**Background**

A pipe fabrication works cuts and bevels steel pipe by hand torch. The ends need much grinding, and every length ties up the crane twice. It needs a gantry gas cutting machine with one torch that cuts round the pipe, takes lengths from a waiting store and passes them on finished. The maker is a small steel fabricator with its own machine shop and will build six a year.

**Goals**

- Cut pipe 60 to 600 mm across, up to 6 m long and 1,000 kg, anywhere along its length.
- Cut walls of 6 to 18 mm square, and bevel walls up to 12 mm at up to 40 degrees.
- Cut at 250 to 700 mm/min. Start and end of a cut should meet within 2 mm.
- Move the torch from one end to the other within a minute.
- Carry 10 kg of tooling besides the torch.
- Pass full lengths in and out without a crane. Offcuts may be lifted off.
- Hold 20 kN of waiting pipe and 20 kN of finished pipe.
- Leave the operator a way through in front of the cut. Pipe must never be released into it.

**Constraints**

- Bay 8 m by 12 m; the crane hook passes at 3.6 m and lifts 2 t.
- Transport on ordinary lorries, within the 2.55 m road width.
- Works supplies: 380 V three-phase at 16 A, air at 6 bar, piped oxygen and propane. Gas connections to EN 560, flashback arresters to EN 730.
- Slag, cutting dust and an uneven concrete floor.
- Works cost about US$40,000.
- The maker's steel section comes in 6 m lengths, and its milling machine cuts about 1.8 m in one pass.

---

**What the pipe demands**

The heaviest pipe weighs 9.8 kN. A bowed one may rest on few supports, so each support is sized for a large share of it. Gas cutting puts almost no force on the torch. Reach, slow steady turning and safe handling therefore decide the design.

**1. Turn the pipe and let it travel sideways**

- A chuck with lengthwise feed needs 6 m on each side of it, more than the 12 m bay.
- A travelling gantry would run its legs through the store and the operator's way.
- I choose a fixed bridge over a roller bed. Pipe rolls from a rear table into the bed, then forward to a skid. The machine takes about 7.3 by 10.4 m.

**2. One groove for 60 to 600 mm**

- Two shafts 280 mm apart carry 270 mm discs, so no pipe size needs resetting. A 600 pipe sits only 23 mm below the disc crowns and must be eased in slowly. One pushed too fast could roll on into the operator's way, so lift-out posts must stand ahead of the front discs; their size is to be worked out.
- The table's shelf ends over the rear discs, 3 mm above their crowns, so pipe needs only a light push over them to drop into the groove.
- Each shaft has 27 discs. They stand up to 390 mm apart at the left and at most 180 at the right, where short lengths go.
- The 50 mm C45 shafts run in six pillow blocks each; the longest span is 1,520 mm. With half of a thick-walled 400 pipe's 1,000 kg on one disc pair, a disc carries 2.7 kN: 2,700 × 1,520 / 4 / 12,270 = 84 MPa, before the local effect of holes. Fatigue at the dimples and the cross-pin holes is to be worked out.
- Discs are sand-cast ductile iron. At 324 a year a pattern is worthwhile, and rim and bore are turned in one holding. A dog-point screw in a shaft dimple places each disc.

**3. Slow turning without slip**

- One 1.5 kW gearmotor drives both shafts through two 12B chains, 15 to 30 teeth. A second motor would cost more and need matching.
- The 100:1 gearbox and chains give 7.2 rpm, or 6.1 m/min at the rim. Cutting at 250 mm/min needs only 59 rpm at the motor, hence the encoder and vector inverter.
- The drive is rated at 500 N m: 500 / 0.135 = 3.7 kN at the rim, 38% of the heaviest pipe's weight. Grip gives out before the drive.
- If one chain takes the whole peak of 750 N m, it pulls 750 / 0.091 = 8.2 kN, against a standard breaking load of 28.9 kN.

**4. A straight bridge from 6 m stock**

- The beam is 200 × 200 × 6 tube in two welded halves. A 1.2 kN carriage bends it about 1.3 mm at mid-span; 150 × 150 × 6 would bend 3.2 mm, a large part of the nozzle's gap.
- Milling the whole beam face costs too much. Welded strips up to 1,740 mm long carry rails and rack, each milled in one pass in line with the last. The rail joints lie 480 mm to either side of the beam's weld.
- A 400 W servo, 50:1 gearbox and 20-tooth module 2 pinion give 125 mm/s. The 6,200 mm stroke takes 50 s. The drive is rated at 1,000 N, ample for a level carriage: drag of a tenth of its weight would be 120 N.

**5. A lift that leaves nothing hanging**

- A fixed guide long enough for small pipe would hang to about 1.2 m, while a 600 pipe's top is at 1.38 m. Instead, two 25 mm rods and the screw rise through the carriage, and the nut turns.
- The stroke is 715 mm. Raised, the top stands at 3.27 m.
- Lift and tooling weigh about 37 kg, or 363 N; the 60 W drive is rated at 620 N. The Tr20×4 screw locks itself, so no brake is fitted.
- Fully lowered, the rods have 1,005 mm free. Their stiffness toward the operator is 2 × 3EI/L³ = 24 N/mm, so a 20 N hose pull moves the yoke nearly 1 mm, and the nozzle more.
- Fine height (120 mm) and tilt (45 degrees each way) are set by hand, which saves two motors. A brass washer holds the tilt by friction.

**6. Out across the operator's way**

- A comb flap rises between the discs and tips one degree past level, so pipe rolls off at roughly 0.2 m/s.
- The pipe needs 9.81 × 285 = 2.8 kN m and the flap about 0.35. Four 100 mm air cylinders at 6 bar give 18.8 kN × 0.223 m = 4.2 kN m. With 80 mm bores they would give 2.7 and fail. A torque tube keeps them in step.
- Four arms swing out by hand to bridge the aisle. When the pipe's middle is over one arm, that arm bears nearly everything. At its tip, 555 mm out, this puts 14.4 kN on each lug and 211 MPa in the 51 × 12.5 mm knuckle. S235 leaves too little margin, so the knuckle is S355.
- Each latch has a switch, wired in series with a hold-to-run button outside the aisle. The latches also hold the arms folded, though, and their switches do not tell one end of the swing from the other. So each arm, swung out, pushes in a second switch on its upper lug, in the same circuit. The flap cannot be raised unless all four arms are swung out and latched. Once it is up, though, an arm can still be folded, and a pipe that has stuck on the flap could then roll into the aisle. So the latches need a lock that frees them only when the flap is down; its form is to be worked out.

**7. Table and skid**

- As one piece, the table would weigh nearly 3 t. Three modules of about 1 t suit the crane. The widest, with its shelf, is 2,470 mm.
- If 20 kN rests on the front end of a module's middle girder, 482 mm beyond its leg: 20,000 × 482 / 79,300 = 122 MPa.
- If one of the skid's five crosspieces carries all 20 kN, it sees 20,000 × 1,710 / 4 / 45,300 = 189 MPa, before counting the angle rail welded along its top.
- A 12 mm plate beside each rail's far end stands 100 mm above it, or pipe could roll off. At 0.2 m/s a pipe climbs only 0.2² / 9.81 = 0.004 m. The heaviest pipe's whole weight, pushed against the top of one plate, gives 9,810 × 150 / 45,000 = 33 MPa.
- Welded feet stand between nuts on M16 studs, which take up the uneven floor.

**8. Gas, cables and dust**

- Three solenoid valves sit on the lift's lower yoke, close to the torch, so little gas remains after shut-off. Their 2.5 mm orifices have over four times the area of the 1.2 mm cutting-oxygen bore.
- Hoses and cables roll in a cable chain behind the beam. A free loop takes up the lift.
- The control box has no vents, to keep out gas and dust. Its 0.94 m² sheds about 90 W at a rise near 17 K.
- Either stop button removes drive power and shuts the gas valves.

**Making**

- Frames: sawn S235 hollow section and laser-cut plate, welded and painted. This serves the cost aim and needs no special tooling for six machines.
- Flap, covers, tray and boxes: laser-cut and folded.
- Pins, sleeves and gears: turned; gear teeth hobbed.
- Yokes: milled 6061, to keep the lift light.
- Bought: rails, rack, bearings, chains, motors, cylinders, torch, valves, regulators and electrics.

**Assembly and service**

1. Set down, level and anchor the station with its posts.
2. Pin in the cylinders, then fit gearmotor, rollers, chains and guard.
3. Hang the flap and slide in the slag pans.
4. Level the table modules and bolt them together.
5. Bolt and dowel the beam to the posts; fit rails, rack and tray.
6. Run on the blocks, fit the carriage and set the pinion's mesh.
7. Fit pendant, lift, torch head and controls. Lay hoses and test for leaks.
8. Place the skid, hang its arms, fit their latches and switches, and test every latch, switch and stop.

Slag pans slide out at the front. Pairs of shims under the gearmotor come out to tighten the chains.

**Check against the brief**

- Pipe 60 to 600 mm: met for reach. The lowered nozzle, at 40 degrees, reaches the 60 pipe, as its tip can come about 4 mm below the pipe's top; the raised nozzle, upright and with its stem at mid-height, clears the 600 by about 100 mm or more as it rolls in and out.
- Anywhere along 6 m: met, if each full length is laid against the table's right rim. The upright nozzle then reaches 45 mm past its left end and 115 mm past its right, though a limit switch stops the carriage 20 mm short of each buffer. With the table 200 mm further left, at least 155 mm would lie beyond reach.
- 1,000 kg: missed in the flap's comb fingers; met in its lifting torque, 4.2 kN m against about 3.15, and the arms' knuckles, 211 MPa against a yield of 355. Not yet shown for the shafts, whose fatigue sum is open. Half a bowed pipe's weight on the narrowest finger, 120 mm wide and 12 mm thick, gives 4,900 × 259 / 2,880 = 441 MPa against S235's 235. The fingers need ribs, whose size is to be worked out; then they are to be tested with a bowed pipe.
- Walls and bevels: met by nozzle rating, 5 to 20 mm; 12 mm at 40 degrees is a 15.7 mm cut. Tilt reaches 45 degrees.
- 250 to 700 mm/min: within range; steadiness at the low end to be tested.
- Cut closure within 2 mm: to be tested. Nothing stops the pipe creeping endways, and the lowered rods are flexible. An end roller that holds the pipe against creep must be designed first.
- End to end in a minute: met, 50 s.
- 10 kg tooling: met in lifting force, 363 N against 620 N; its sag on the lowered rods is to be tested.
- Crane-free passage: to be tested. A length must lie over two arms and two of the skid's rails, which stand 150 mm further right, with its middle between each pair. Any other, or a forgotten offcut, drops into the way, so lift-in gratings must cover it between and beyond the arms, with switches that bar the flap until all are in place; their supports and strength are to be worked out. Pipe above 300 mm needs loose chocks on the skid; smaller pipe should stop by itself. Plates stop it at the far end of the level rails, but at the aisle it can still roll off. Spring catches must hold it there; their form and strength are to be worked out.
- 20 kN stores: met in the table's girders and the skid's crosspieces, 122 and 189 MPa at worst against S235's 235. The table's joists, 4 mm deck and 6 mm shelf still need a sum for a bowed pipe, and are then to be tested; its limit is per module.
- Way through: met but narrow, about 520 mm, and the pendant and grab bar hang into it beside the carriage.
- No release into it: missed. The flap cannot be raised while an arm is folded, but a 600 pipe pushed too fast, a short length on the flap, a pipe that sticks on the raised flap until an arm is folded or a pipe that rolls back off the skid can still reach the way. The lift-out posts, gratings, latch locks and spring catches that would prevent this are to be worked out.
- Bay, hook height and road width: met, 7.3 × 10.4 m, 3.27 m and 2.47 m.
- 2 t lifts: met if rollers and flap are lifted separately from the station, which then weighs about 1.0 t.
- Dust and uneven floor: met by the shut control box, sealed bearings and levelling studs. The rack and lead screw are open, and need regular cleaning.
- Slag: to be tested. The lowered flap lies under the cut, only about 40 mm below a 60 pipe, so it catches slag and flame before the pans do. Renewable cover strips for its fingers have yet to be designed.
- 6 m stock and 1.8 m milling: met, with 4,950 mm for the longest section and 1,740 mm for the longest strip.
- Supplies and gas standards: met by the parts chosen, about 2.3 kW from a supply of 10.5 kVA.
- Cost: not costed. Sawn section, shared roller drive and hand settings serve it, but only priced parts and the maker's hours can show whether US$40,000 is kept.

A 600 pipe passes about 100 mm under the pendant. Hung 80 mm lower, the pendant would leave only about 20 mm, which would crush a hand. One more hazard remains. The flap has no brake: a closed-centre air valve holds it, so a leak lets it sink. A steel prop must hold it whenever anyone reaches beneath; its length and seat are to be worked out.

**Pipe can still roll into the way**

The model that follows has no lift-out posts, gratings, latch locks, spring catches, flap prop or finger ribs. All of them hold up its release.

design.py (build123d, millimetres) builds the pieces and their assembly, and ends with product, the parts list, where each made piece names the folder of its shop programs. Part 1 of 5:

FILE: design.py
"""Gantry gas cutting machine for steel pipe: a fixed bridge with one torch, over a bed of disc rollers.

Pipe is rolled from the table over the apron into the rollers, which turn it under the flame. The flap tips a length that lies over two or more
bridge arms and two or more skid rails, with its middle between each pair, onto the skid. Short lengths and offcuts are lifted off the rollers, or off the level flap, by hand or crane.
"""

import functools
import math
from collections import Counter, namedtuple

from build123d import *


Tube = namedtuple("Tube", "wide high wall")
Gear = namedtuple("Gear", "module teeth wide backlash")
Fork = namedtuple("Fork", "wide gap reach throat nose")
Drilled = namedtuple("Drilled", "at along d depth kind pitch thread")


def grid(dx, dy, x=0, y=0):
    """The corners of a rectangle about (x, y); its two ends if dx or dy is 0."""
    return sorted({(x + i * dx / 2, y + j * dy / 2) for i in (-1, 1) for j in (-1, 1)})


def ring(circle, x=0, y=0):
    """Four places on a bolt circle about (x, y)."""
    return grid(circle / math.sqrt(2), circle / math.sqrt(2), x, y)


def row(count, pitch, middle=0):
    return [middle + (k - (count - 1) / 2) * pitch for k in range(count)]


def sin(degrees):
    return math.sin(math.radians(degrees))


def cos(degrees):
    return math.cos(math.radians(degrees))


def facing(way, origin=(0, 0, 0)):
    """An upright plane that looks toward way, with its y up."""
    return Plane(origin, x_dir=Vector(0, 0, 1).cross(Vector(way)), z_dir=way)


UP, DOWN, LEFT, RIGHT, FRONT, BACK = (0, 0, 1), (0, 0, -1), (-1, 0, 0), (1, 0, 0), (0, -1, 0), (0, 1, 0)
SIDES = (-1, 1)

# ---- Materials and finishes
STEEL, SHEET, C45, ALUMINIUM = "mild steel S235", "steel DC01", "steel C45", "aluminium 6061-T6"
GREEN, YELLOW, BLUE, SLATE, BLACK = "#2fc84b paint", "#eac81e paint", "#2483dc paint", "#465068 paint", "#17171d paint"
BRIGHT, BLACKENED, ZINC = "steel", "blackened steel", "zinc steel"

# ---- Threads and fits
PITCH = {3: 0.5, 4: 0.7, 5: 0.8, 6: 1, 8: 1.25, 10: 1.5, 12: 1.75, 16: 2}
CLEAR = {3: 3.4, 4: 4.5, 5: 5.5, 6: 6.6, 8: 9, 10: 11, 12: 12.5, 16: 17.5}
PLAY, END_PLAY, LEAD_IN, BAR_CHAMFER, BACKLASH = 0.05, 0.2, 0.5, 1, 0.1
SKIN, FOLD_R, CORNER_GAP = 1.5, 1.5, 0.3  # sheet of covers and pendant
WASHER_16, NUT_16 = (30, 17, 3), (24, 14.8)  # ISO 7089 and ISO 4032

# ---- Feet: a welded plate is clamped between nuts on the studs of a floor plate.
# Each frame is set down with its floor plates hanging under it, is levelled, and is then anchored through the notches of its feet.
FLOOR_T, FOOT_Z, FOOT_T, JACK_LONG = 16, 45, 15, 120
LEG_Z = FOOT_Z + FOOT_T
WIDE_FOOT, WIDE_JACKS = 220, grid(176, 176)
SMALL_FOOT, SMALL_JACKS = 190, [(70, -70), (-70, 70)]
ANCHOR_HOLE, ANCHOR_NOTCH, WIDE_PLATE_LONG = 18, 36, 250
WIDE_ANCHORS, SMALL_ANCHORS = grid(0, 204), [(-72, -72), (72, 72)]

# ---- Skid: five level ridge rails, stopped at the far end and open at the aisle, flush with the bridge arms and the raised flap.
# Pipe up to 300 across comes to rest by itself; larger pipe rolls further, and is tipped against loose chocks.
SKID_TUBE, CROSS_TUBE = Tube(150, 150, 5), Tube(100, 100, 4)
SKID_FRONT, SKID_TOP = -3425, 752
SKID_SPAN, SKID_STUB, SKID_LOW_Z, CAP_T = 1710, 80, 300, 4
RIDGE_LEG, RIDGE_WALL, RIDGE_PITCH = 65, 6, 1200
RIDGE_X, RIDGE_HIGH = row(5, RIDGE_PITCH), (RIDGE_LEG + RIDGE_WALL) / math.sqrt(2)
RIDGE_STOP, RIDGE_STOP_X = (150, 12), 55  # height and thickness, and its place beside the rail
SKID_LEG_X = RIDGE_X[::2]
SKID_LONG = 4 * RIDGE_PITCH + SKID_TUBE.wide
SKID_DEEP = SKID_SPAN + 2 * SKID_TUBE.wide
SKID_BEAM_Y, SKID_SEAT_Z = row(2, SKID_DEEP - SKID_TUBE.wide, SKID_FRONT + SKID_DEEP / 2), SKID_TOP - SKID_TUBE.high

BRIDGE_X, BRIDGE_Y = [x - 150 for x in RIDGE_X[1:]], SKID_FRONT + SKID_DEEP + 35
BRIDGE_REACH, BRIDGE_LOW, BRIDGE_TOP, BRIDGE_T, BRIDGE_R, BRIDGE_SWING = 555, 395, round(SKID_TOP + RIDGE_HIGH), 12, 170, 90
KNUCKLE_D, KNUCKLE_WALL, PIVOT_D, PIVOT_HOLE, PIVOT_END = 51, 12.5, 25, 25.5, 15
LUG_WIDE, LUG_BACK, LUG_T, LUG_R = 90, 100, 15, 28
LOW_LUG_Z, HIGH_LUG_Z = SKID_LOW_Z - SKID_TUBE.high / 2 - LUG_T, SKID_SEAT_Z - LUG_T
KNUCKLE_Z = LOW_LUG_Z + LUG_T
KNUCKLE_LONG = HIGH_LUG_Z - KNUCKLE_Z - 1
KEEPER_D, KEEPER_LONG = 6, 40
KEEPER_Z = (LOW_LUG_Z - KEEPER_D / 2 - 0.3, HIGH_LUG_Z + LUG_T + KEEPER_D / 2)
LATCH_R, LATCH_RIM, LATCH_HUB_R, LATCH_T, LATCH_HOLE = 50, 18, 35, 10, 11  # the holes take up the hinge's play
LATCH_THREAD, LATCH_PIN_D, LATCH_LIFT, LATCH_HIGH, LATCH_OUTLET = (16, 14, 1.5), 8, 10, 30, (14, 20)  # index plunger
LATCH_Z = KNUCKLE_Z + KNUCKLE_LONG - LATCH_T
OUT_SWITCH, OUT_SWITCH_Y, OUT_TAB = (30, 4), 42, (36, 30, 10)  # the swung-out arm pushes this switch in: barrel and plunger, place, and the tab that holds it

# ---- Table: three welded modules that each fit a lorry, bolted together on site
TABLE_X, TABLE_WIDE, TABLE_FRONT, MODULES, MODULE_LONG, DECK_Z, DECK_T = 100, 6400, -150, 3, 2350, 805, 4  # the nozzle reaches all of a 6 m length that lies against the right rim
GIRDER_TUBE, TABLE_LEG_TUBE, RIM_TUBE = Tube(100, 150, 4), Tube(100, 150, 5), Tube(50, 100, 3)
TABLE_BACK = TABLE_FRONT + MODULES * MODULE_LONG
MODULE_Y = row(MODULES, MODULE_LONG, (TABLE_FRONT + TABLE_BACK) / 2)
DECK_SHEETS = 5  # of a module, their seams ground flush
DECK_WIDE = TABLE_WIDE / DECK_SHEETS
GIRDER_X = row(3, (TABLE_WIDE - GIRDER_TUBE.wide) / 2, TABLE_X)
GIRDER_Z = DECK_Z - DECK_T - GIRDER_TUBE.high
JOIST_LONG = GIRDER_X[1] - GIRDER_X[0] - GIRDER_TUBE.wide
JOIST_Y = [y for middle in MODULE_Y for y in row(4, (MODULE_LONG - RIM_TUBE.wide) / 3, middle)]
TABLE_LEG_Y = row(3, MODULE_LONG / 3, 90)
TABLE_LEGS = [(x, middle + y) for middle in MODULE_Y for x in GIRDER_X for y in TABLE_LEG_Y[::2 if x == TABLE_X else 1]]
SPLICE, SPLICE_T, SPLICE_REACH = (70, 80), 16, 40
RIM_START, APRON_HIGH, APRON_T = 100, 100, 6
APRON_REACH = 120  # its shelf hands the pipe to the rear discs just above their crown, so that it settles in the groove

# ---- Station frame
PIPE_Y, STATION_HALF, FRAME_TOP, LOW_Z = -460, 3440, 470, 135
LEG_TUBE, TOP_TUBE = Tube(100, 100, 5), Tube(100, 120, 6)
STATION_DEEP, BAY = 600, 1305
FRAME_Y = row(2, STATION_DEEP - LEG_TUBE.wide, PIPE_Y)
STATION_FRONT = PIPE_Y - STATION_DEEP / 2
STAND_X = row(2, 2 * STATION_HALF)
STATION_LEG_X = [STATION_HALF - k * BAY for k in range(5, 0, -1)]
MEMBER_LONG = STATION_HALF - LEG_TUBE.wide / 2
LOW_TOP = LOW_Z + LEG_TUBE.high / 2
MOTOR_BAY, MOTOR_BAY_X = STATION_LEG_X[0] + STATION_HALF - LEG_TUBE.wide, (STATION_LEG_X[0] - STATION_HALF) / 2
BEARER_X = [-STATION_HALF, -1920, -545, 920, 2145, STATION_HALF]
SEAT_WIDE, SEAT_LONG, SEAT_T = 80, 500, 20
SEAT_Z = FRAME_TOP + TOP_TUBE.high + SEAT_T
NAMEPLATE, NAMEPLATE_X, NAMEPLATE_Z, NAMEPLATE_SCREWS = (275, 185), -3260, 320, grid(245, 0, y=78)
SHIELD_X, SHIELD_LONG, SHIELD_LIP, SHIELD_T = -3050, 400, 32, 3
PAN, PAN_X = (580, 560, 70), (-1430, -100, 1180, 1780, 3050)  # slag pans

# ---- Rollers: two shafts of discs in UCP210 pillow blocks
PILLOW_HIGH, PILLOW_LONG, PILLOW_WIDE, PILLOW_BOLTS, PILLOW_FOOT, PILLOW_R = 57.2, 206, 60, 159, 19, 56  # UCP210
INSERT_D, INSERT_SCREW_X, PILLOW_SLOT = 66, 26, (23, 20)
ROLLER_GAP, SHAFT_D = 280, 50
ROLLER_Y, ROLLER_Z = row(2, ROLLER_GAP, PIPE_Y), SEAT_Z + PILLOW_HIGH
DISC_D, DISC_T, HUB_D, HUB_LONG, HUB_DRAFT, HUB_FILLET, DISC_SCREW_Z = 270, 14, 84, 30, 2, 4, 31
DIMPLE_D, DIMPLE_DEEP, DOG_D, DOG_LONG, DISC_SCREW_LONG = 7.5, 3, 7, 5, 20  # a dimple in the shaft places each disc and takes its screw's dog point
DISC_X = (-3160, -2770, -2380, -2020, -1690, -1380, -1010, -720, -370, -70, 240, 540, 740, 1100,
          1300, 1460, 1620, 1780, 1930, 2080, 2240, 2400, 2560, 2740, 2910, 3080, 3260)
SHAFT_START, COUPLING_X, SHAFT_END = -3580, 85, 3480  # two lengths a shaft
COUPLING_D, COUPLING_LONG, COUPLING_PINS, SHAFT_PIN_D = 80, 140, 80, 12
PIPE_D, PIPE_WALL = 140, 5
PIPE_Z = ROLLER_Z + math.sqrt(((DISC_D + PIPE_D) / 2) ** 2 - (ROLLER_GAP / 2) ** 2)
LONG_PIPE, SHORT_PIPE, LONG_PIPE_X, SHORT_PIPE_X = 3060, 600, -1560, (650, 1370)

# ---- Roller drive: a gearmotor and two ISO 606 12B chains, 15 to 30 teeth
CHAIN_PITCH, CHAIN_ROLLER, CHAIN_INSIDE, CHAIN_WIDE, CHAIN_HIGH = 19.05, 12.07, 11.7, 19.5, 16
BIG_TEETH, SMALL_TEETH, TOOTH_WIDE, SPROCKET_X, CHAIN_GAP = 30, 15, 11.1, -3545, 40
BED, BED_T, MOTOR_HIGH, MOTOR_NOSE_D, MOTOR_SHAFT_D, MOTOR_KEY = (240, 560), 16, 180, 120, 40, 12
BED_BOLTS = grid(170, 250)
SHIM, SHIM_T, SHIMS = (220, 50), 2, 2  # a pair of shims is drawn out to tighten the chains
MOTOR_Z = LOW_TOP + BED_T + SHIMS * SHIM_T + MOTOR_HIGH
CHAIN_SPAN = math.hypot(ROLLER_GAP / 2, ROLLER_Z - MOTOR_Z)
CHAIN_LEAN = math.degrees(math.atan2(ROLLER_GAP / 2, ROLLER_Z - MOTOR_Z))

# ---- Chain guard: a lobe round each roller's sprocket
GUARD_X, GUARD_DEEP, GUARD_T, GUARD_R, GUARD_LOW, GUARD_FOOT, GUARD_NOTCH = -3595, 101, 2, 125, 300, 260, 18
GUARD_SCREWS, SPACER_D, SPACER_WALL, GUARD_CLEAR = grid(140, 0, y=220), 16, 4, 5
LOBE = Vector((ROLLER_GAP - GUARD_FOOT) / 2, ROLLER_Z - GUARD_LOW)
GUARD_FLANK = math.sqrt(LOBE.length**2 - GUARD_R**2)
GUARD_LEAN = math.degrees(math.atan2(LOBE.X, LOBE.Y) + math.asin(GUARD_R / LOBE.length))
GUARD_INNER = (ROLLER_GAP / 2 - GUARD_R * cos(GUARD_NOTCH)) / sin(GUARD_NOTCH)

# ---- Kick-out flap: y runs down the flap from its hinge. It tips only one degree past level, so that the pipe rolls off at about 0.2 m/s
HINGE_Y, HINGE_Z, FLAP_DROOP, FLAP_TIP = -745, 720, 24, 1
FLAP_SWING = FLAP_DROOP + FLAP_TIP
FLAP = Pos(0, HINGE_Y, HINGE_Z) * Rot(-FLAP_DROOP, 0, 0)
FLAP_HALF, FLAP_FRONT, COMB_T, NOSE = 3420, -70, 12, 20
SPINE_TUBE, SPINE_RISE = Tube(80, 40, 6), 32  # the torque tube under the combs keeps the four cylinders in step
SPINE_BACK, COMB_RISE, COMB_FRONT = FLAP_FRONT + SPINE_TUBE.wide, SPINE_RISE + SPINE_TUBE.high, FLAP_FRONT + NOSE
COMB_FLAT, COMB_BEND, COMB_R, COMB_LIP = 325, 50, 20, 60  # the upturned lip keeps the pipe from rolling back
SLOT_WIDE, SLOT_START = 30, 26
HINGE_X, HINGE_STAND, HINGE_HEAD = (-3335, -1810, 35, 1700, 3170), (80, 50), 20
PIN_D, PIN_HEAD, PIN_HEAD_T, PIN_HOLE, BUSH_D, BUSH_LONG, BUSH_FLANGE = 20, 27, 5, 20.25, 24, 25, (28, 2)
TAIL_D, PIN_TAIL, CLIP_D, CLIP_OUTER, CLIP_T = 16, 3, 12, 23, 1.3  # a pin's tail takes a washer and a DIN 6799 clip
EAR_T, EAR_R, EAR_GAP = 20, 22, 5.5
THRUST_WASHER = (37, 21, 3)  # ISO 7089: a pair at the middle hinge locates the flap
HINGE_GRIP = HINGE_STAND[0] + 2 * (EAR_GAP + EAR_T)
CYLINDER_X = (-2150, -865, 380, 2640)
LEVER_PIN, LEVER_T, LEVER_WAIST, LEVER_DEEP, LEVER_HEEL = (228, 36), 16, (110, 190), 30, 20  # its waist clears the front shaft
BORE, STROKE, CYLINDER_SQUARE = 100, 100, 114  # ISO 15552
BASE_FORK, ROD_FORK = Fork(110, 60, 41, 25, 21), Fork(40, 20, 80, 40, 25)  # ISO 15552 MP2 rear clevis and ISO 8140 rod clevis M20x1.5
CYLINDER_BODY, ROD_STAND_OUT, ROD_NUT = 138 + STROKE, 51, (30, 10)  # ISO 15552
CYLINDER_PINS = BASE_FORK.reach + CYLINDER_BODY + ROD_STAND_OUT + ROD_NUT[1] + ROD_FORK.reach
EYE, EYE_HEAD = (55, 40), 20
REED, REED_Y, REED_RAIL, REED_THREAD = (7, 8, 30), 25, 3, 7
ROD_PIN = (FLAP * Pos(0, *LEVER_PIN)).position
BASE_PIN = ROD_PIN - Vector(0, 0, CYLINDER_PINS)

# ---- Bridge: the beam's front face is y = 0
BEAM_TUBE, POST_TUBE, BEAM_TOP, BEAM_HALF, END_CAP_T = Tube(200, 200, 6), Tube(100, 200, 6), 2150, 3480, 10  # two lengths
BEAM_Y, BEAM_Z = BEAM_TUBE.wide / 2, BEAM_TOP - BEAM_TUBE.high / 2
PAD, PAD_T = (240, 200), 20
PAD_X, PAD_Z = STATION_HALF + POST_TUBE.wide / 2 - PAD[0] / 2, BEAM_TOP - BEAM_TUBE.high - PAD_T
PAD_BOLTS, PAD_DOWELS, DOWEL_D, DOWEL_LONG = grid(65, 130, x=-57.5), grid(0, 50, x=-57.5), 12, 36
POST_FACE = -STATION_HALF - POST_TUBE.wide / 2
RAIL_Z = row(2, 100, BEAM_Z)
STRIP, STRIP_SEAT, STRIP_SHOULDER, STRIP_THREAD = (35, 20), 16, 8, 9  # welded strips carry rails and rack on a seat and shoulder that are milled after welding
RAIL_HALF_SECTION = [(11.5, 0), (11.5, 7), (8.5, 10), (8.5, 13), (11.5, 16), (11.5, 20), (9.5, 22)]  # size 25 profile rail
RAIL_PITCH, RAIL_SCREW_SEAT, LONG_RAIL = 60, 13, 3960  # the joints of the two rails lie to either side of the beam's weld
SHORT_RAIL = 2 * BEAM_HALF - LONG_RAIL
BLOCK_LONG, BLOCK_WIDE, BLOCK_HIGH, BLOCK_HOLES, BLOCK_THREAD, BLOCK_X = 84, 48, 40, grid(35, 35), 8, row(2, 230)  # size 25 block
TRAVEL_GEAR, RACK_TEETH, RACK_SIZE, RACK_Y = Gear(2, 20, 22, BACKLASH), 1020, 20, 152
RACK_LONG = RACK_TEETH * TRAVEL_GEAR.module * math.pi
RACK_X, RACK_HOLE_X, RACK_HOLE_Y = row(6, RACK_LONG / 6), row(5, 220), 10
RACK_HOLES = [(x + i, RACK_HOLE_Y) for x in RACK_X for i in RACK_HOLE_X]
RAIL_STRIP_LONG, RACK_STRIP_LONG = BEAM_HALF // 2, 1060  # lengths that the machine cuts in one pass
TRAY_WIDE, TRAY_Z, TRAY_WALLS, TRAY_T, TRAY_LONG = 150, 1885, (135, 100), 2, 1740
TRAY_X, TRAY_Y = row(4, TRAY_LONG), BEAM_TUBE.wide + TRAY_WIDE / 2
TRAY_HOLES, TRAY_SCREW_Z = row(3, 700), 2005
STOP_X, STOP_Y, STOP_WIDE, STOP_LONG, STOP_HIGH, STOP_T = 3340, 55, 70, 110, 75, 8
STOP_SCREWS, BUFFER_D, BUFFER_LONG = grid(50, 40, x=-65), 30, 47

# ---- Carriage: x counts from its middle
CARRIAGE_X, TRAVEL_HALF = -400, 3100
PLATE_WIDE, PLATE_HIGH, PLATE_T, SADDLE_Z, SADDLE = 340, 240, 15, 2190, (370, 700)
PLATE_FACE, SADDLE_TOP = -STRIP_SEAT - BLOCK_HIGH - PLATE_T, SADDLE_Z + PLATE_T
BLOCK_SCREWS = [(x + i, z - SADDLE_Z + j) for x in BLOCK_X for z in RAIL_Z for i, j in BLOCK_HOLES]
BLOCK_SEAT = (PLATE_WIDE - 2 * BLOCK_X[1], 1)
GUSSET, GUSSET_T, GUSSET_X = 110, 10, row(2, 140)
PINION_Y, PINION_Z = RACK_Y - TRAVEL_GEAR.module * TRAVEL_GEAR.teeth / 2, BEAM_TOP + STRIP_SEAT + 3
SERVO_SHAFT_D, SERVO_KEY, SERVO_PILOT, SERVO_FLANGE, SERVO_SCREWS = 16, 5, 50, (90, 8), grid(74, 74)
TRAVEL_HUB, DRIVE_PLATE, DRIVE_SLOTS, DRIVE_SHIFT = (32, 15), (170, 120), grid(130, 70), 6
ADJUSTER, ADJUSTER_GAP = (40, 20, 20), 10
TRAVEL_SENSORS = grid(300, 0, y=STOP_Y)
SENSOR_D, SENSOR_REACH = 12, 45  # M12 proximity switch
JUNCTION, JUNCTION_AT = (100, 90, 50), (-115, 275)
CABLE_SLOT, CABLE_SLOT_X = (50, 110), 0
ANCHOR, ANCHOR_SCREWS, ANCHOR_X, TRAY_ANCHOR_X = (30, 136, 25), grid(0, 120), 130, -TRAY_LONG / 2 + 60
ANCHOR_SQUEEZE, ANCHOR_SPARE = 1, 0.5
LINE_Z, UPPER_Z = TRAY_Z + TRAY_T + ANCHOR[2], SADDLE_Z - ANCHOR[2]
LOOP_X, LOOP_R = 1585, (UPPER_Z - LINE_Z) / 2
CARRIER_WIDE, CARRIER_HIGH, CARRIER_WALL, CARRIER_PITCH = 132, 50, 16, 67  # cable chain
CARRIER_END, CARRIER_SCREWS = (40, 6), grid(0, 60, x=ANCHOR[0] / 2 + 20)  # its end links, counted from the anchors
LINES = {"servo": (-44, 9), "encoder": (-33, 7), "lift": (-22, 8), "control": (-9, 12), "fuel": (8, 13), "heating": (25, 13), "cutting": (42, 13)}  # place and diameter in the tray

# ---- Lift: rods, screw and yokes rise through the carriage, and the nut turns
LIFT_Y, LIFT_RANGE, ROD_D, ROD_X = -240, (-75, 640), 25, row(2, 300)
YOKE_WIDE, YOKE_T, YOKE_HALF, YOKE_REACH, ROD_SEAT = 80, 20, 185, 295, 3
LOW_YOKE_Z, TOP_YOKE_Z = 1255, 2600
SCREW_D, SCREW_LEAD, SCREW_LONG = 20, 4, TOP_YOKE_Z - LOW_YOKE_Z - YOKE_T  # Tr20x4
SLEEVE_D, SLEEVE_HIGH, SLEEVE_FLANGE, SLEEVE_CIRCLE, ROD_HOLE = 50, 170, (70, 8), 60, 30
BUSHING_D, BUSHING_LONG = 40, 59  # LM25UU
CIRCLIP_D, CIRCLIP_T, CIRCLIP_GROOVE, CIRCLIP_Z = 42.5, 1.75, 1.85, SLEEVE_HIGH - 6  # DIN 472
BUSHING_Z = (0, CIRCLIP_Z - BUSHING_LONG - 2 * PLAY)
BEARING_BORE, BEARING_D, BEARING_WIDE, BEARING_LIP = 30, 55, 13, 49  # 6006
HOUSING_D, HOUSING_HIGH, HOUSING_CIRCLE = 84, 32, 70
NUT_GEAR, LIFT_PINION, GEAR_Z, NUT_GEAR_BORE = Gear(1.5, 56, 15, 2 * BACKLASH), Gear(1.5, 28, 15, 2 * BACKLASH), 36, 22
NUT_FLANGE, NUT_BODY, NUT_SPIGOT, NUT_CIRCLE = (55, 12), (32, 44), (30, 4), 44  # flanged Tr20x4 nut
LOCK_THREAD, LOCK_RELIEF, LOCK_PITCH = (-10, -1), 3, 1.5  # KMK6 lock nut on M30x1.5
LIFT_MOTOR_X = -NUT_GEAR.module * (NUT_GEAR.teeth + LIFT_PINION.teeth) / 2
LIFT_SHAFT_D, LIFT_PILOT, LIFT_CIRCLE, LIFT_HUB = 12, 25, 40, (26, 13)
MOUNT, MOUNT_T, MOUNT_PILLARS, MOUNT_Z, PILLAR_FLATS = (60, 96), 8, grid(0, 72), 62, 13
COVER, COVER_PILLARS, COVER_SCREW_HOLE, COVER_GROMMET = (220, 170, 190), grid(0, 130), 26, (22, 40)
PILLAR_LONG = COVER[2] - SKIN
STRIKER_X, STRIKER_GAP, COLLAR = 85, 2, (45, 16)
BRACKET_T, BRACKET_HIGH, BRACKET_WIDTHS, BRACKET_REACH = 3, 98, (100, 40), 151
BRACKET_Z = LOW_YOKE_Z + YOKE_T + LIFT_RANGE[1] + STRIKER_GAP + SENSOR_REACH - BRACKET_T
BRACKET_SCREWS, BRACKET_SENSOR_Y = (40, 80), -208

# ---- Torch head
ARM_X, ARM_Z, BAR_D, ARM_ENDS = 235, 1228, 30, (-650, -160)
ARM_HOLDER, HEAD_SCREWS, ARM_SET_SCREWS = (70, 60, 50), [(-22, -13), (22, 13)], row(2, 30)
STEM_X, STEM_Y, SWIVEL_Z, STEM_ENDS, STEM_STROKE = 285, -400, 1055, (-18, 365), 60
STEM_GEAR, STEM_PINION_Z, STEM_CLAMP_Z, STEM_JOURNAL, STEM_POCKET = Gear(1.5, 18, 20, BACKLASH), 1215, 1258, 12, 31
STEM_PITCH_LINE = BAR_D / 2 - STEM_GEAR.module
STEM_PINION_X = STEM_PITCH_LINE + STEM_GEAR.module * STEM_GEAR.teeth / 2
STEM_GAPS = row(31, STEM_GEAR.module * math.pi, STEM_PINION_Z - SWIVEL_Z)
KEYWAY_WIDE, KEYWAY_DEEP, STEM_FLATS, STEM_FLAT_TOP, SWIVEL_HOLE = 8.2, 3.5, 20, 34, 10.2
HOLDER_X, HOLDER_Y, HOLDER_Z = (-75, 50), (-35, 25), (-36, 44)
TILT_PIN, TILT_PIN_R, TILT_GROOVE = (6, 40), 11, (6.2, 6.5)
KNOB_D, KNOB_LONG, KNOB_BORE, WASHER_D, WASHER_T = 40, 22, 17, 36, 2
DRAG_WASHER, WAVE_WASHER, WAVE_GAP = (24, 12.3, 2), (24, 13, 0.5), 0.7  # a DIN 137 washer under the knob presses two discs on the holder: 140 N, and at a friction of 0.3 they hold 790 N mm against the head's 490
KNOB_SEAT = DRAG_WASHER[2] + WAVE_GAP - HOLDER_Y[0]
TORCH_D, TORCH_TILT, TORCH_SWING, TORCH_REACH, TIP_LONG = 32, 30, 45, 185, 40
CLAMP_WIDE, CLAMP_HIGH, CLAMP_NOSE, CLAMP_SLIT, CLAMP_SCREW_Y = 50, 40, 38, 2, -27
CLAMP_BACK = STEM_Y - PIPE_Y - STEM_FLATS / 2 - WASHER_T
VALVE_X, VALVE_BODY, VALVE_FOOT, VALVE_SCREWS, VALVE_HIGH = row(3, 44), (25, 44, 31), (30, 76, 3), grid(0, 62), 78
PORT_THREAD, PORT_PITCH, PORT_DEEP, VALVE_PORT_Z, SEAL_T, GAS_BORE = 13.16, 1.337, 11, 18, 1, 5  # G1/4
ORIFICE, VALVE_SEAT_Z, PLUNGER_D, PLUNGER_LONG, VALVE_LIFT = 2.5, 23, 9.5, 32, 1  # 6 bar holds it shut with 3 N

# ---- Pendant and grab bar
PENDANT, PENDANT_X, PENDANT_Y, PENDANT_TOP, PENDANT_TURN, PANEL_T = (165, 190, 215), -212, -770, 1720, 20, 2  # a 600 pipe passes 100 below it
BOOM_D, BOOM_WALL, BOOM_R, BOOM_START = 48, 3, 100, -60
BOOM_Z = SADDLE_TOP - BOOM_D / 2
BOOM_HOLE, PENDANT_FLANGE, FLANGE_T = BOOM_D - 2 * BOOM_WALL + 1, (140, 160), 4
BOOM_PLATE, BOOM_PLATE_T, BOOM_PLATE_AT, BOOM_SCREWS = (100, 110), 10, (-185, -130), grid(0, 70, x=30)
PENDANT_PILLARS, BUTTON_HOLE = grid(144, 184), 22.5
DIALS, SELECTORS, BUTTONS, PENDANT_STOP = grid(80, 0, y=62), [(x, 18) for x in row(3, 48)], [(x, -24) for x in row(3, 48)], (0, -70)
GRAB_D, GRAB_R, GRAB_SEAM, GRAB_X, GRAB_Y, GRAB_Z, GRAB_END = 28, 60, 60, -295, -1000, 1962, 1500

# ---- Control box and gas panel on the left post: x toward the front, y up, z outward
CABINET, CABINET_Z, CABINET_T, DOOR_DEEP = (450, 600), 1135, 2, 20
CABINET_DEEP = PILLAR_LONG + 2 * CABINET_T
GASKET_WIDE, GASKET_T, GASKET_SQUEEZE, LID_OVERLAP = 12, 6, 2, 7  # the box is welded shut and has no vents, for gas and cutting dust must stay out
CABINET_RIM, LID_SIZE = CABINET_T + PILLAR_LONG - GASKET_T + GASKET_SQUEEZE, tuple(side + 2 * LID_OVERLAP for side in CABINET)
CABINET_PILLARS, CABINET_BOLTS, CHASSIS, CHASSIS_T = grid(410, 560), grid(120, 500), (380, 540), 5
GLAND_X, GLAND_Z, GLAND_HOLE = row(6, 40, -70), 135, 20.5
ROOF_GLAND_X = GLAND_X[:4]
WALL_Z, SWITCH_Y, BUTTON_Y, RESET_Y, TIP_Y = 90, 10, -70, -130, -190  # on the rear wall, outside the aisle and the pipe's way
EARTH_BOLT, EARTH_STUD, LID_STUD, LUG_SHEET = (0, 250), (-207, -200), (-170, -230), 0.8
SERRATED_WASHER = (11, 6.4, 0.7)  # DIN 6798 A, pressed flat on bare metal under each earth lug
UNITS = {"Servo driver": ((-150, 140), (50, 160, 140)), "Inverter": ((-50, 140), (110, 130, 140)), "Power supply": ((60, 140), (60, 130, 120)),
         "Contactor": ((145, 140), (45, 80, 85)), "Safety relay": ((60, -40), (45, 90, 110)), "Breaker": ((140, -40), (75, 130, 70)),
         "Terminal strip": ((0, -185), (260, 40, 35))}  # place and size
UNIT_EAR, UNIT_EAR_T = 16, 3.5
BOARD, BOARD_T, BOARD_AT, BOARD_HOLES, STANDOFF_LONG = (150, 100), 1.6, (-90, -50), grid(140, 90), 12
PLUGS = {"supply": (68, 14), "safety": (68, -14), "carriage": (-33, 43), "pendant": (31, 43), "servo": (-68, 8), "inverter": (-68, -20),
         "lift": (28, -43), "air": (-12, -43)}  # on the control board
GAS_PANEL, GAS_PANEL_Z, GAS_PANEL_X, GAS_PANEL_BOLTS = (400, 190), 1620, -90, grid(120, 0, y=78)
REGULATORS, REGULATOR, AIR_VALVE_AT, AIR_VALVE = [(x, -15) for x in row(3, 95, -35)], (56, 90, 45), (-240, -15), (60, 110, 55)


# ======== Sketches and features that many pieces share

PIECES, FEATURES = {}, {}


def piece(**facts):
    """Enters a piece in the list of pieces, builds it once, and keeps its holes and lathe profile with it."""
    def enter(make):
        folder = make.__name__.removeprefix("make_")
        name = folder.replace("_", " ").capitalize()
        PIECES[name] = dict(facts) if "bought" in facts else {"folder": folder, **facts}

        @functools.cache
        @functools.wraps(make)
        def build():
            FEATURES.update(holes=[], outside=None, inside=None)
            part = make()
            part.label, part.features = name, dict(FEATURES)
            return part
        return build
    return enter


def made(material, finish, **facts):
    return piece(material=material, finish=finish, **facts)


def bought(name, finish=None, **facts):
    return piece(bought=name, **({"finish": finish} if finish else {}), **facts)


def thread(d, start, end, male=False, pitch=None):
    return {"male": male, "d": d, "pitch": pitch or PITCH[d], "from": list(start), "to": list(end)}


def tube_section(tube, plane=Plane.XY):
    """A cold-formed hollow section."""
    with BuildSketch(plane) as section:
        RectangleRounded(tube.wide, tube.high, 2 * tube.wall)
        RectangleRounded(tube.wide - 2 * tube.wall, tube.high - 2 * tube.wall, tube.wall, mode=Mode.SUBTRACT)
    return section.sketch


def round_section(d, wall=None, plane=Plane.XY):
    with BuildSketch(plane) as section:
        Circle(d / 2)
        if wall:
            Circle(d / 2 - wall, mode=Mode.SUBTRACT)
    return section.sketch


def oblong(size, r=0, at=(0, 0), plane=Plane.XY):
    with BuildSketch(plane) as outline:
        with Locations(at):
            RectangleRounded(*size[:2], r) if r else Rectangle(*size[:2])
    return outline.sketch


def hexagon(flats, plane=Plane.XY):
    with BuildSketch(plane) as outline:
        RegularPolygon(flats / 2, 6, major_radius=False)
    return outline.sketch


def steps(start, *lengths, edge=LEAD_IN, inside=False):
    """A lathe profile of (diameter, z) from (diameter, length) steps, with its open edges chamfered."""
    way, points, z = -1 if inside else 1, [], start
    for k, (d, length) in enumerate(lengths):
        before, after = (not 0 <= j < len(lengths) or way * (d - lengths[j][0]) > 2 * edge for j in (k - 1, k + 1))
        points += [(d - 2 * way * edge, z), (d, z + edge)] if before and edge else [(d, z)]
        z += length
        points += [(d, z - edge), (d - 2 * way * edge, z)] if after and edge else [(d, z)]
    return points


def half_section(outside, inside=None):
    """What is revolved about z, between two profiles of (diameter, z)."""
    FEATURES.update(outside=outside, inside=inside)
    back = inside or [(0, outside[0][1]), (0, outside[-1][1])]
    with BuildSketch(Plane.XZ) as section:
        Polygon(*dict.fromkeys((d / 2, z) for d, z in outside + back[::-1]), align=None)
    return section.sketch


def gear_section(gear, plane=Plane.XY):
    """Involute teeth of 20 degrees, the first on +x."""
    pitch = gear.module * gear.teeth / 2
    base, tip, root = pitch * cos(20), pitch + gear.module, pitch - 1.25 * gear.module
    involute = lambda r: math.sqrt(max((r / base) ** 2 - 1, 0)) - math.acos(min(base / r, 1))
    half = lambda r: (gear.module * math.pi / 2 - gear.backlash) / (2 * pitch) + involute(pitch) - involute(r)
    polar = lambda r, a: (r * math.cos(a), r * math.sin(a))
    low, turn = max(base, root), 2 * math.pi / gear.teeth
    radii, edges = [low + (tip - low) * f for f in (0, 0.1, 0.3, 0.6, 1)], []
    for a in (k * turn for k in range(gear.teeth)):
        for side in SIDES:
            edges.append(Edge.make_spline([Vector(polar(r, a + side * half(r))) for r in radii]))
            if root < low:
                edges.append(Edge.make_line(polar(root, a + side * half(low)), polar(low, a + side * half(low))))
        edges.append(Edge.make_three_point_arc(*(polar(tip, a + side * half(tip)) for side in (-1, 0, 1))))
        edges.append(Edge.make_three_point_arc(*(polar(root, a + b) for b in (half(low), turn / 2, turn - half(low)))))
    face = Face(Wire(edges))
    return plane * (face if face.normal_at().Z > 0 else -face)


def rack_gaps(module, places, plane):
    """The gaps of a rack along x, whose teeth point to -y from its pitch line."""
    half = lambda y: (module * math.pi / 2 + BACKLASH) / 2 - y * sin(20) / cos(20)
    top, root = -1.5 * module, 1.25 * module
    with BuildSketch(plane) as gaps:
        with Locations(*((x, 0) for x in places)):
            Polygon((-half(top), top), (half(top), top), (half(root), root), (-half(root), root), align=None)
    return gaps.sketch


def keyway(d, key, plane=Plane.XY, height=0.45):
    """A DIN 6885 keyway in a hub, on +x."""
    reach = d / 2 + round(height * min(key, 7.4), 1)
    return oblong((reach, key), at=(reach / 2, 0), plane=plane)


def bent_section(t, *moves, plane=Plane.XY):
    """Sheet seen on edge, from the origin along +x with its metal on the left: lengths, and (angle, inside radius) for bends to the left."""
    p, way, edges = Vector(), Vector(1, 0), []
    left = lambda v: Vector(-v.Y, v.X)
    edges.append(Edge.make_line(p, p + left(way) * t))
    for move in moves:
        if isinstance(move, tuple):
            angle, r = move
            centre = p + left(way) * (r + t)
            edges += [Edge.make_three_point_arc(*(centre - left(way.rotate(Axis.Z, angle * f)) * radius for f in (0, 0.5, 1))) for radius in (r, r + t)]
            way = way.rotate(Axis.Z, angle)
            p = centre - left(way) * (r + t)
        else:
            edges += [Edge.make_line(q, q + way * move) for q in (p, p + left(way) * t)]
            p += way * move
    edges.append(Edge.make_line(p, p + left(way) * t))
    face = Face(Wire(edges))
    return plane * (face if face.normal_at().Z > 0 else -face)


def folded_box(wide, long, deep, walls=(LEFT, RIGHT, FRONT, BACK), t=SKIN, r=FOLD_R):
    """Adds a sheet on z = 0 with the given walls folded up, to these outside sizes."""
    half = {LEFT: wide / 2, RIGHT: wide / 2, FRONT: long / 2, BACK: long / 2}
    flat = {way: half[way] - (r + t) * (way in walls) for way in half}
    extrude(oblong((flat[LEFT] + flat[RIGHT], flat[FRONT] + flat[BACK]), at=((flat[RIGHT] - flat[LEFT]) / 2, (flat[BACK] - flat[FRONT]) / 2)), t)
    for way in walls:
        across = (way[1], -way[0], 0)
        behind = tuple(-v for v in across)
        start = Vector(way) * flat[way] + Vector(behind) * flat[behind]
        extrude(bent_section(t, (90, r), plane=Plane(start, x_dir=way, z_dir=across)), flat[across] + flat[behind])
        ends = [flat[end] + (r - CORNER_GAP) * (end in walls) for end in (across, behind)]
        middle = Vector(way) * (half[way] - t) + Vector(across) * (ends[0] - ends[1]) / 2 + Vector(0, 0, (deep + r + t) / 2)
        extrude(oblong((sum(ends), deep - r - t), plane=facing(way, middle)), t)


def holes(plane, points, d, depth, kind="drill", pitch=None, thread=None):
    """Holes of one size, into the face on plane. A blind one ends in the drill's point; a seat or bore has a lead-in."""
    core = d - pitch if thread else d
    profile = [(d, 0), (d, -thread), (core, -thread)] if thread else [(d + 2 * LEAD_IN, 0), (d, -LEAD_IN)] if kind in ("seat", "bore") else [(d, 0)]
    profile += [(core, -depth)] + [(0, -depth - 0.3 * core if kind in ("blind", "tap blind") else -depth), (0, 0)]
    tool = Solid.revolve(Face(Wire.make_polygon([(x / 2, 0, z) for x, z in profile])), 360, Axis.Z)
    with Locations(*(Location(plane) * Pos(*p) for p in points)):
        add(tool, mode=Mode.SUBTRACT)
    FEATURES["holes"] += [Drilled(tuple(plane.from_local_coords(p)), tuple(-plane.z_dir), d, depth, kind, pitch, thread) for p in points]


def tapped(plane, points, d, depth, blind=False, pitch=None):
    """Tapped holes; a blind one is drilled three pitches deeper than its thread."""
    pitch = pitch or PITCH[d]
    if blind:
        holes(plane, points, d, depth + 3 * pitch, "tap blind", pitch, depth)
    else:
        holes(plane, points, d, depth, "tap", pitch)


def reamed(plane, points, d, depth):
    holes(plane, points, d, depth, "ream")


def top(z):
    return Plane.XY.offset(z)


def underside(z=0):
    """A face that looks down; its y runs toward the front."""
    return Plane((0, 0, z), x_dir=RIGHT, z_dir=DOWN)


CENTRE = [(0, 0)]

# ======== Standard parts. Every screw on the carriage, the lift and the rollers is set with medium thread locker, and every solid dowel with retaining compound.

CAP_HEAD = {4: (7, 3), 5: (8.5, 4), 6: (10, 5), 8: (13, 6), 10: (16, 8)}  # ISO 4762: head, key
BUTTON_HEAD = {3: (5.7, 1.65, 2), 5: (9.5, 2.75, 3), 6: (10.5, 3.3, 4)}  # ISO 7380: head, height, key
HEX_HEAD = {10: (16, 6.4), 16: (24, 10)}  # ISO 4017: flats, height


def shank(d, length):
    tip = min(0.12 * d, 0.6)
    return [(d - 2 * tip, -length), (d, tip - length), (d, 0)]


def cap_screw(d, length):
    head, key = CAP_HEAD[d]
    with BuildPart() as screw:
        revolve(half_section(shank(d, length) + [(head, 0), (head, 0.9 * d), (0.9 * head, d)]), Axis.Z)
        extrude(hexagon(key, top(d)), -0.55 * d, mode=Mode.SUBTRACT)
    return screw.part


def button_screw(d, length):
    head, high, key = BUTTON_HEAD[d]
    with BuildPart() as screw:
        revolve(half_section(shank(d, length) + [(head, 0), (head, 0.15 * high), (0.8 * head, 0.6 * high), (0.5 * head, high)]), Axis.Z)
        extrude(hexagon(key, top(high)), -0.6 * high, mode=Mode.SUBTRACT)
    return screw.part


def hex_bolt(d, length):
    flats, high = HEX_HEAD[d]
    with BuildPart() as bolt:
        revolve(half_section(shank(d, length)), Axis.Z)
        extrude(hexagon(flats), high)
    return bolt.part


def set_screw(d, length):
    with BuildPart() as screw:
        revolve(half_section(shank(d, length)), Axis.Z)
        extrude(hexagon(d / 2), -0.39 * length, mode=Mode.SUBTRACT)
    return screw.part


def dog_screw(d, length):
    with BuildPart() as screw:
        revolve(half_section([(DOG_D, -length), (DOG_D, DOG_LONG - length), (d, DOG_LONG + 1 - length), (d, 0)]), Axis.Z)
        extrude(hexagon(d / 2), -0.3 * length, mode=Mode.SUBTRACT)
    return screw.part


def threaded_rod(d, length):
    with BuildPart() as rod:
        revolve(half_section(shank(d, length)), Axis.Z)
    return rod.part


def hex_nut(d, flats, high):
    with BuildPart() as nut:
        extrude(hexagon(flats), high)
        Hole(d / 2)
    return nut.part


def dowel(d, length):
    with BuildPart() as pin:
        revolve(half_section(steps(0, (d, length), edge=d / 10)), Axis.Z)
    return pin.part


def washer(outer, bore, t):
    with BuildPart() as ring:
        extrude(round_section(outer, (outer - bore) / 2), t)
    return ring.part


def spring_pin(d, length):
    """A slotted tube as it sits in its hole; free, it is half a millimetre larger."""
    with BuildPart() as pin:
        revolve(half_section(steps(0, (d + 0.04, length), edge=d / 12), steps(0, (0.6 * d, length), edge=0, inside=True)), Axis.Z)
        extrude(oblong((d, d / 12), at=(d / 2, 0)), length, mode=Mode.SUBTRACT)
    return pin.part


def earth_stud(d, length):
    """A self-clinching stud. Its head is pressed flush into the sheet, and is left out"""
    with BuildPart() as stud:
        revolve(half_section([(d, 0), (d, length - 0.6), (d - 1.2, length)]), Axis.Z)
    return stud.part


def screws(name, standard, shape, *sizes, finish=BLACKENED, **facts):
    """A standard part under the name of its job."""
    def make():
        return shape(*sizes)
    make.__name__ = "make_" + name
    return bought(standard, finish, **facts)(make)


make_levelling_screw = screws("levelling_screw", "ROD M16x120", threaded_rod, 16, JACK_LONG)
make_levelling_nut = screws("levelling_nut", "ISO4032 M16", hex_nut, 16, *NUT_16)
make_splice_bolt = screws("splice_bolt", "ISO4017 M16x50", hex_bolt, 16, 50)
make_splice_nut = screws("splice_nut", "ISO4032 M16", hex_nut, 16, *NUT_16)
make_keeper_pin = screws("keeper_pin", "ISO2338 6x40", dowel, KEEPER_D, KEEPER_LONG, finish=BRIGHT)
make_pillow_bolt = screws("pillow_bolt", "ISO4017 M16x40", hex_bolt, 16, 40)
make_bolt_washer = screws("bolt_washer", "ISO7089 M16", washer, *WASHER_16, finish=ZINC)
make_pin_washer = screws("pin_washer", "ISO7089 M16", washer, *WASHER_16, finish=ZINC)
make_thrust_washer = screws("thrust_washer", "ISO7089 M20", washer, *THRUST_WASHER, finish=ZINC)
make_gearmotor_bolt = screws("gearmotor_bolt", "ISO4017 M16x40", hex_bolt, 16, 40)
make_beam_bolt = screws("beam_bolt", "ISO4017 M16x40", hex_bolt, 16, 40)
make_beam_dowel = screws("beam_dowel", "slotted spring pin ISO 8752, 12 x 36", spring_pin, DOWEL_D, DOWEL_LONG, material="spring steel", grams=20)
make_shaft_pin = screws("shaft_pin", "slotted spring pin ISO 8752, 12 x 80", spring_pin, SHAFT_PIN_D, COUPLING_D, material="spring steel", grams=45)
make_disc_screw = screws("disc_screw", "set screw with dog point ISO 4028, M10 x 20", dog_screw, 10, DISC_SCREW_LONG, material="steel", grams=8,
                         threads=[thread(10, (0, 0, 0), (0, 0, DOG_LONG + 1 - DISC_SCREW_LONG), True)])
make_collar_screw = screws("collar_screw", "ISO4026 M8x10", set_screw, 8, 10)
make_sprocket_screw = screws("sprocket_screw", "ISO4026 M8x10", set_screw, 8, 10)
make_guard_screw = screws("guard_screw", "ISO4762 M6x120", cap_screw, 6, 120)
make_nameplate_screw = screws("nameplate_screw", "ISO7380 M6x12", button_screw, 6, 12)
make_switch_screw = screws("switch_screw", "ISO7380 M3x12", button_screw, 3, 12)
make_rail_screw = screws("rail_screw", "ISO4762 M6x20", cap_screw, 6, 20)
make_rack_screw = screws("rack_screw", "ISO4762 M6x20", cap_screw, 6, 20)
make_tray_screw = screws("tray_screw", "ISO7380 M6x12", button_screw, 6, 12)
make_stop_screw = screws("stop_screw", "ISO4762 M6x16", cap_screw, 6, 16)
make_anchor_screw = screws("anchor_screw", "ISO4762 M6x60", cap_screw, 6, 60)
make_anchor_nut = screws("anchor_nut", "ISO4032 M6", hex_nut, 6, 10, 5.2)
make_lower_chain_screw = screws("lower_chain_screw", "ISO7380 M6x8", button_screw, 6, 8)
make_upper_chain_screw = screws("upper_chain_screw", "ISO4762 M6x20", cap_screw, 6, 20)
make_block_screw = screws("block_screw", "ISO4762 M6x22", cap_screw, 6, 22)
make_servo_screw = screws("servo_screw", "ISO4762 M6x20", cap_screw, 6, 20)
make_drive_plate_screw = screws("drive_plate_screw", "ISO4762 M8x25", cap_screw, 8, 25)
make_adjuster_screw = screws("adjuster_screw", "ISO4026 M6x40", set_screw, 6, 40)
make_pinion_screw = screws("pinion_screw", "ISO4026 M5x8", set_screw, 5, 8)
make_sensor_nut = screws("sensor_nut", "ISO4035 M12x1", hex_nut, SENSOR_D, 18, 6)
make_junction_screw = screws("junction_screw", "ISO4762 M4x12", cap_screw, 4, 12)
make_sleeve_screw = screws("sleeve_screw", "ISO4762 M5x20", cap_screw, 5, 20)
make_saddle_screw = screws("saddle_screw", "ISO4762 M6x25", cap_screw, 6, 25)
make_nut_screw = screws("nut_screw", "ISO4762 M5x20", cap_screw, 5, 20)
make_lift_motor_screw = screws("lift_motor_screw", "ISO4762 M5x16", cap_screw, 5, 16)
make_mount_screw = screws("mount_screw", "ISO4762 M6x20", cap_screw, 6, 20)
make_cover_screw = screws("cover_screw", "ISO7380 M6x12", button_screw, 6, 12)
make_bracket_screw = screws("bracket_screw", "ISO7380 M6x12", button_screw, 6, 12)
make_yoke_screw = screws("yoke_screw", "ISO4762 M10x35", cap_screw, 10, 35)
make_stop_collar_screw = screws("stop_collar_screw", "ISO4026 M8x10", set_screw, 8, 10)
make_striker = screws("striker", "ISO4017 M10x100", hex_bolt, 10, 100)
make_striker_nut = screws("striker_nut", "ISO4032 M10", hex_nut, 10, 16, 8.4)
make_head_screw = screws("head_screw", "ISO4762 M6x30", cap_screw, 6, 30)
make_valve_screw = screws("valve_screw", "ISO4762 M4x12", cap_screw, 4, 12)
make_arm_screw = screws("arm_screw", "ISO4026 M8x10", set_screw, 8, 10)
make_knob_screw = screws("knob_screw", "ISO4026 M5x8", set_screw, 5, 8)
make_wave_washer = screws("wave_washer", "DIN137 M12", washer, *WAVE_WASHER)
make_tilt_pin = screws("tilt_pin", "hardened dowel pin ISO 8734, 6 x 40", dowel, *TILT_PIN, material="bearing steel 100Cr6", grams=9)
make_clamp_screw = screws("clamp_screw", "ISO4762 M6x40", cap_screw, 6, 40)
make_boom_screw = screws("boom_screw", "ISO4762 M8x20", cap_screw, 8, 20)
make_pendant_screw = screws("pendant_screw", "ISO7380 M6x12", button_screw, 6, 12)
make_cabinet_screw = screws("cabinet_screw", "ISO7380 M6x12", button_screw, 6, 12)
make_cabinet_bolt = screws("cabinet_bolt", "ISO4762 M6x16", cap_screw, 6, 16)
make_earth_screw = screws("earth_screw", "ISO4762 M6x16", cap_screw, 6, 16, finish=ZINC)
make_earth_stud = screws("earth_stud", "STUD M6x12", earth_stud, 6, 12, finish=ZINC)
make_earth_nut = screws("earth_nut", "ISO4032 M6", hex_nut, 6, 10, 5.2, finish=ZINC)
make_serrated_washer = screws("serrated_washer", "serrated lock washer DIN 6798 A, 6.4", washer, *SERRATED_WASHER, finish=ZINC, material="spring steel", grams=0.4)
make_port_seal = screws("port_seal", "copper sealing ring for G1/4, 13.3 x 17 x 1", washer, 17, 13.3, SEAL_T, finish="copper", material="copper", grams=0.8)
make_unit_screw = screws("unit_screw", "ISO4762 M4x8", cap_screw, 4, 8)
make_board_screw = screws("board_screw", "ISO7380 M3x6", button_screw, 3, 6)


@bought("DIN6799 12", BLACKENED)
def make_pin_clip():
    with BuildPart() as clip:
        with BuildSketch():
            Circle(CLIP_OUTER / 2)
            Circle(CLIP_D / 2, mode=Mode.SUBTRACT)
            with Locations((CLIP_D, 0)):
                Rectangle(2 * CLIP_D, 0.84 * CLIP_D, mode=Mode.SUBTRACT)
        extrude(amount=CLIP_T)
    return clip.part


@bought("STANDOFF M3x12")
def make_board_standoff():
    with BuildPart() as standoff:
        extrude(round_section(4.2, 0.6), STANDOFF_LONG)
    return standoff.part


# ======== Feet


def foot(size, jacks, anchors):
    """A notch over each floor anchor lets drill, anchor and socket through."""
    with BuildPart() as plate:
        with BuildSketch():
            RectangleRounded(size, size, 6)
            for anchor in anchors:
                SlotCenterPoint(Vector(anchor) * 1.5, anchor, ANCHOR_NOTCH, mode=Mode.SUBTRACT)
        extrude(amount=FOOT_T)
        Hole(ANCHOR_HOLE / 2)  # vents the leg
        holes(top(FOOT_T), jacks, CLEAR[16], FOOT_T)
    return plate.part


@made(STEEL, GREEN)
def make_wide_foot():
    return foot(WIDE_FOOT, WIDE_JACKS, WIDE_ANCHORS)


@made(STEEL, GREEN)
def make_small_foot():
    return foot(SMALL_FOOT, SMALL_JACKS, SMALL_ANCHORS)


def floor_plate(size, jacks, anchors):
    with BuildPart() as plate:
        extrude(oblong(size, 6), FLOOR_T)
        holes(top(FLOOR_T), anchors, ANCHOR_HOLE, FLOOR_T)
        tapped(top(FLOOR_T), jacks, 16, FLOOR_T)
    return plate.part


@made(STEEL, "#2a3340 paint")
def make_wide_floor_plate():
    return floor_plate((WIDE_FOOT, WIDE_PLATE_LONG), WIDE_JACKS, WIDE_ANCHORS)


@made(STEEL, "#2a3340 paint")
def make_small_floor_plate():
    return floor_plate((SMALL_FOOT, SMALL_FOOT), SMALL_JACKS, SMALL_ANCHORS)


# ======== Skid and bridge arms


@made(STEEL, GREEN)
def make_skid_beam():
    with BuildPart() as beam:
        extrude(tube_section(SKID_TUBE, Plane.YZ), SKID_LONG / 2, both=True)
    return beam.part


def tube_cap(tube):
    with BuildPart() as cap:
        extrude(oblong(tube, 2 * tube.wall), CAP_T)
    return cap.part


@made(STEEL, GREEN)
def make_skid_cap():
    return tube_cap(SKID_TUBE)


@made(STEEL, GREEN)
def make_skid_stretcher():
    with BuildPart() as stretcher:
        extrude(tube_section(SKID_TUBE, Plane.YZ), RIDGE_PITCH - SKID_TUBE.wide / 2, both=True)
    return stretcher.part


@made(STEEL, GREEN)
def make_skid_leg():
    with BuildPart() as leg:
        extrude(tube_section(SKID_TUBE), SKID_SEAT_Z - LEG_Z)
    return leg.part


@made(STEEL, GREEN)
def make_skid_crosspiece():
    with BuildPart() as crosspiece:
        extrude(tube_section(CROSS_TUBE, Plane.XZ), SKID_SPAN / 2, both=True)
    return crosspiece.part

@made(STEEL, GREEN)
def make_skid_stub():
    with BuildPart() as stub:
        extrude(tube_section(CROSS_TUBE, Plane.XZ), SKID_STUB / 2, both=True)
    return stub.part


@made(STEEL, GREEN, inside=BLACK)
def make_ridge_rail():
    with BuildPart() as rail:
        with BuildSketch(Plane.ZX):
            Rectangle(RIDGE_LEG, RIDGE_WALL, align=Align.MIN)
            Rectangle(RIDGE_WALL, RIDGE_LEG, align=Align.MIN)
        extrude(amount=SKID_DEEP + SKID_STUB)
    return rail.part


@made(STEEL, GREEN)
def make_ridge_stop():
    """Stands across the skid's far beam, with its upright edge toward the pipe."""
    high, t = RIDGE_STOP
    with BuildPart() as stop:
        with BuildSketch():
            Polygon((0, 0), (SKID_TUBE.wide, 0), (SKID_TUBE.wide, high), (SKID_TUBE.wide - 50, high), (0, 30), align=None)
        extrude(amount=t)
    return stop.part


def lug_section(right):
    """The two edges of its cut-away quarter stop the arm, folded and swung out."""
    with BuildSketch() as section:
        with Locations(((right - LUG_WIDE / 2) / 2, (LUG_WIDE / 2 - LUG_BACK) / 2)):
            RectangleRounded(LUG_WIDE / 2 + right, LUG_BACK + LUG_WIDE / 2, 5)
        with Locations((BRIDGE_T / 2, -BRIDGE_T / 2)):
            Rectangle(LUG_WIDE, LUG_WIDE, align=(Align.MAX, Align.MIN), mode=Mode.SUBTRACT)
        Circle(LUG_R)
        Circle(PIVOT_HOLE / 2, mode=Mode.SUBTRACT)
    return section.sketch


@made(STEEL, GREEN)
def make_bridge_lug():
    with BuildPart() as lug:
        extrude(lug_section(LUG_WIDE / 2), LUG_T)
    return lug.part


@made(STEEL, GREEN)
def make_latch_lug():
    """The upper lug, which carries the arm's latch."""
    with BuildPart() as lug:
        extrude(lug_section(LATCH_R + LATCH_RIM), LUG_T)
        tapped(top(LUG_T), [(LATCH_R, 0)], LATCH_THREAD[0], LUG_T, pitch=LATCH_THREAD[2])
    return lug.part


@made(STEEL, BLACK)
def make_latch_plate():
    """Turns with the arm. The latch rides on it, and drops into a hole at each end of the swing"""
    with BuildPart() as plate:
        with BuildSketch():
            Circle(LATCH_R + LATCH_RIM)
            with Locations((-LATCH_RIM, -LATCH_RIM)):
                Rectangle(2 * LATCH_R, 2 * LATCH_R, align=Align.MIN, mode=Mode.INTERSECT)
            Circle(LATCH_HUB_R)
            Circle(KNUCKLE_D / 2 + END_PLAY, mode=Mode.SUBTRACT)
        extrude(amount=LATCH_T)
        holes(top(LATCH_T), [(LATCH_R * cos(a), LATCH_R * sin(a)) for a in (0, BRIDGE_SWING)], LATCH_HOLE, LATCH_T)
    return plate.part


ARM_LATCH = "spring index plunger M16x1.5, pin 8, stroke 10, with a switch 24 V 0.5 A that closes when the pin is home"


@bought(ARM_LATCH, BLACKENED, material="steel", grams=60, threads=[thread(LATCH_THREAD[0], (0, 0, 0), (0, 0, -LATCH_THREAD[1]), True, LATCH_THREAD[2])])
def make_arm_latch():
    with BuildPart() as latch:
        revolve(half_section(shank(*LATCH_THREAD[:2]) + [(18, 0), (18, LATCH_HIGH)]), Axis.Z)
        extrude(hexagon(19), 8)
        extrude(round_section(10, plane=facing(FRONT, (0, 0, LATCH_OUTLET[1]))), LATCH_OUTLET[0])
        Hole(LATCH_PIN_D / 2 + PLAY)
        extrude(round_section(12 + 2 * PLAY, plane=top(-4)), 3 + LATCH_LIFT, mode=Mode.SUBTRACT)
    return latch.part


@bought(ARM_LATCH, "black plastic", material="steel", grams=35)
def make_arm_latch_pin():
    tip = LATCH_THREAD[1] + LATCH_LIFT
    with BuildPart() as pin:
        revolve(half_section(steps(-tip, (LATCH_PIN_D, tip - 4), (12, 3), (LATCH_PIN_D, LATCH_HIGH + 1), (18, 12), (31, 8))), Axis.Z)
    return pin.part


@made(STEEL, GREEN)
def make_switch_tab():
    with BuildPart() as tab:
        extrude(oblong(OUT_TAB), -OUT_TAB[2])
        tapped(Plane.XY, CENTRE, SENSOR_D, OUT_TAB[2], pitch=1)
    return tab.part


@bought("sealed plunger switch M12x1, 24 V 0.5 A, that closes when pushed in", "nickel", material="brass", grams=45,
        threads=[thread(SENSOR_D, (0, 0, 0), (0, 0, -OUT_SWITCH[0]), True, 1)])
def make_arm_switch():
    """Drawn pushed in. Free, its plunger stands 4 mm further out, and it closes after the first"""
    barrel, plunger = OUT_SWITCH
    with BuildPart() as switch:
        revolve(half_section([(5, -barrel - plunger), (5, -barrel)] + shank(SENSOR_D, barrel) + [(SENSOR_D, 14), (7, 18)]), Axis.Z)
        extrude(hexagon(17), 4)
    return switch.part


@made(STEEL, GREEN)
def make_bridge_arm():
    root, notch, high = -KNUCKLE_D / 2, LATCH_Z - BRIDGE_LOW, BRIDGE_TOP - BRIDGE_LOW
    with BuildPart() as arm:
        with BuildSketch() as outline:
            Polygon((-BRIDGE_REACH, 0), (root, 0), (root, notch), (-LATCH_HUB_R - 2, notch), (-LATCH_HUB_R - 2, high), (-BRIDGE_REACH, high), align=None)
            fillet(outline.vertices().group_by(Axis.X)[0].sort_by(Axis.Y)[0], BRIDGE_R)
            fillet(outline.vertices().group_by(Axis.Y)[-1], 5)
        extrude(amount=BRIDGE_T)
    return arm.part


@made("structural steel S355", BLACK)
def make_bridge_knuckle():
    with BuildPart() as knuckle:
        extrude(round_section(KNUCKLE_D, KNUCKLE_WALL), KNUCKLE_LONG)
    return knuckle.part


@made(C45, BLACKENED)
def make_bridge_pivot():
    span = KEEPER_Z[1] - KEEPER_Z[0]
    with BuildPart() as pivot:
        extrude(round_section(PIVOT_D), round(span / 2 + PIVOT_END), both=True)
        reamed(facing(RIGHT, (PIVOT_D / 2, 0, 0)), grid(0, span), KEEPER_D, PIVOT_D)
    return pivot.part
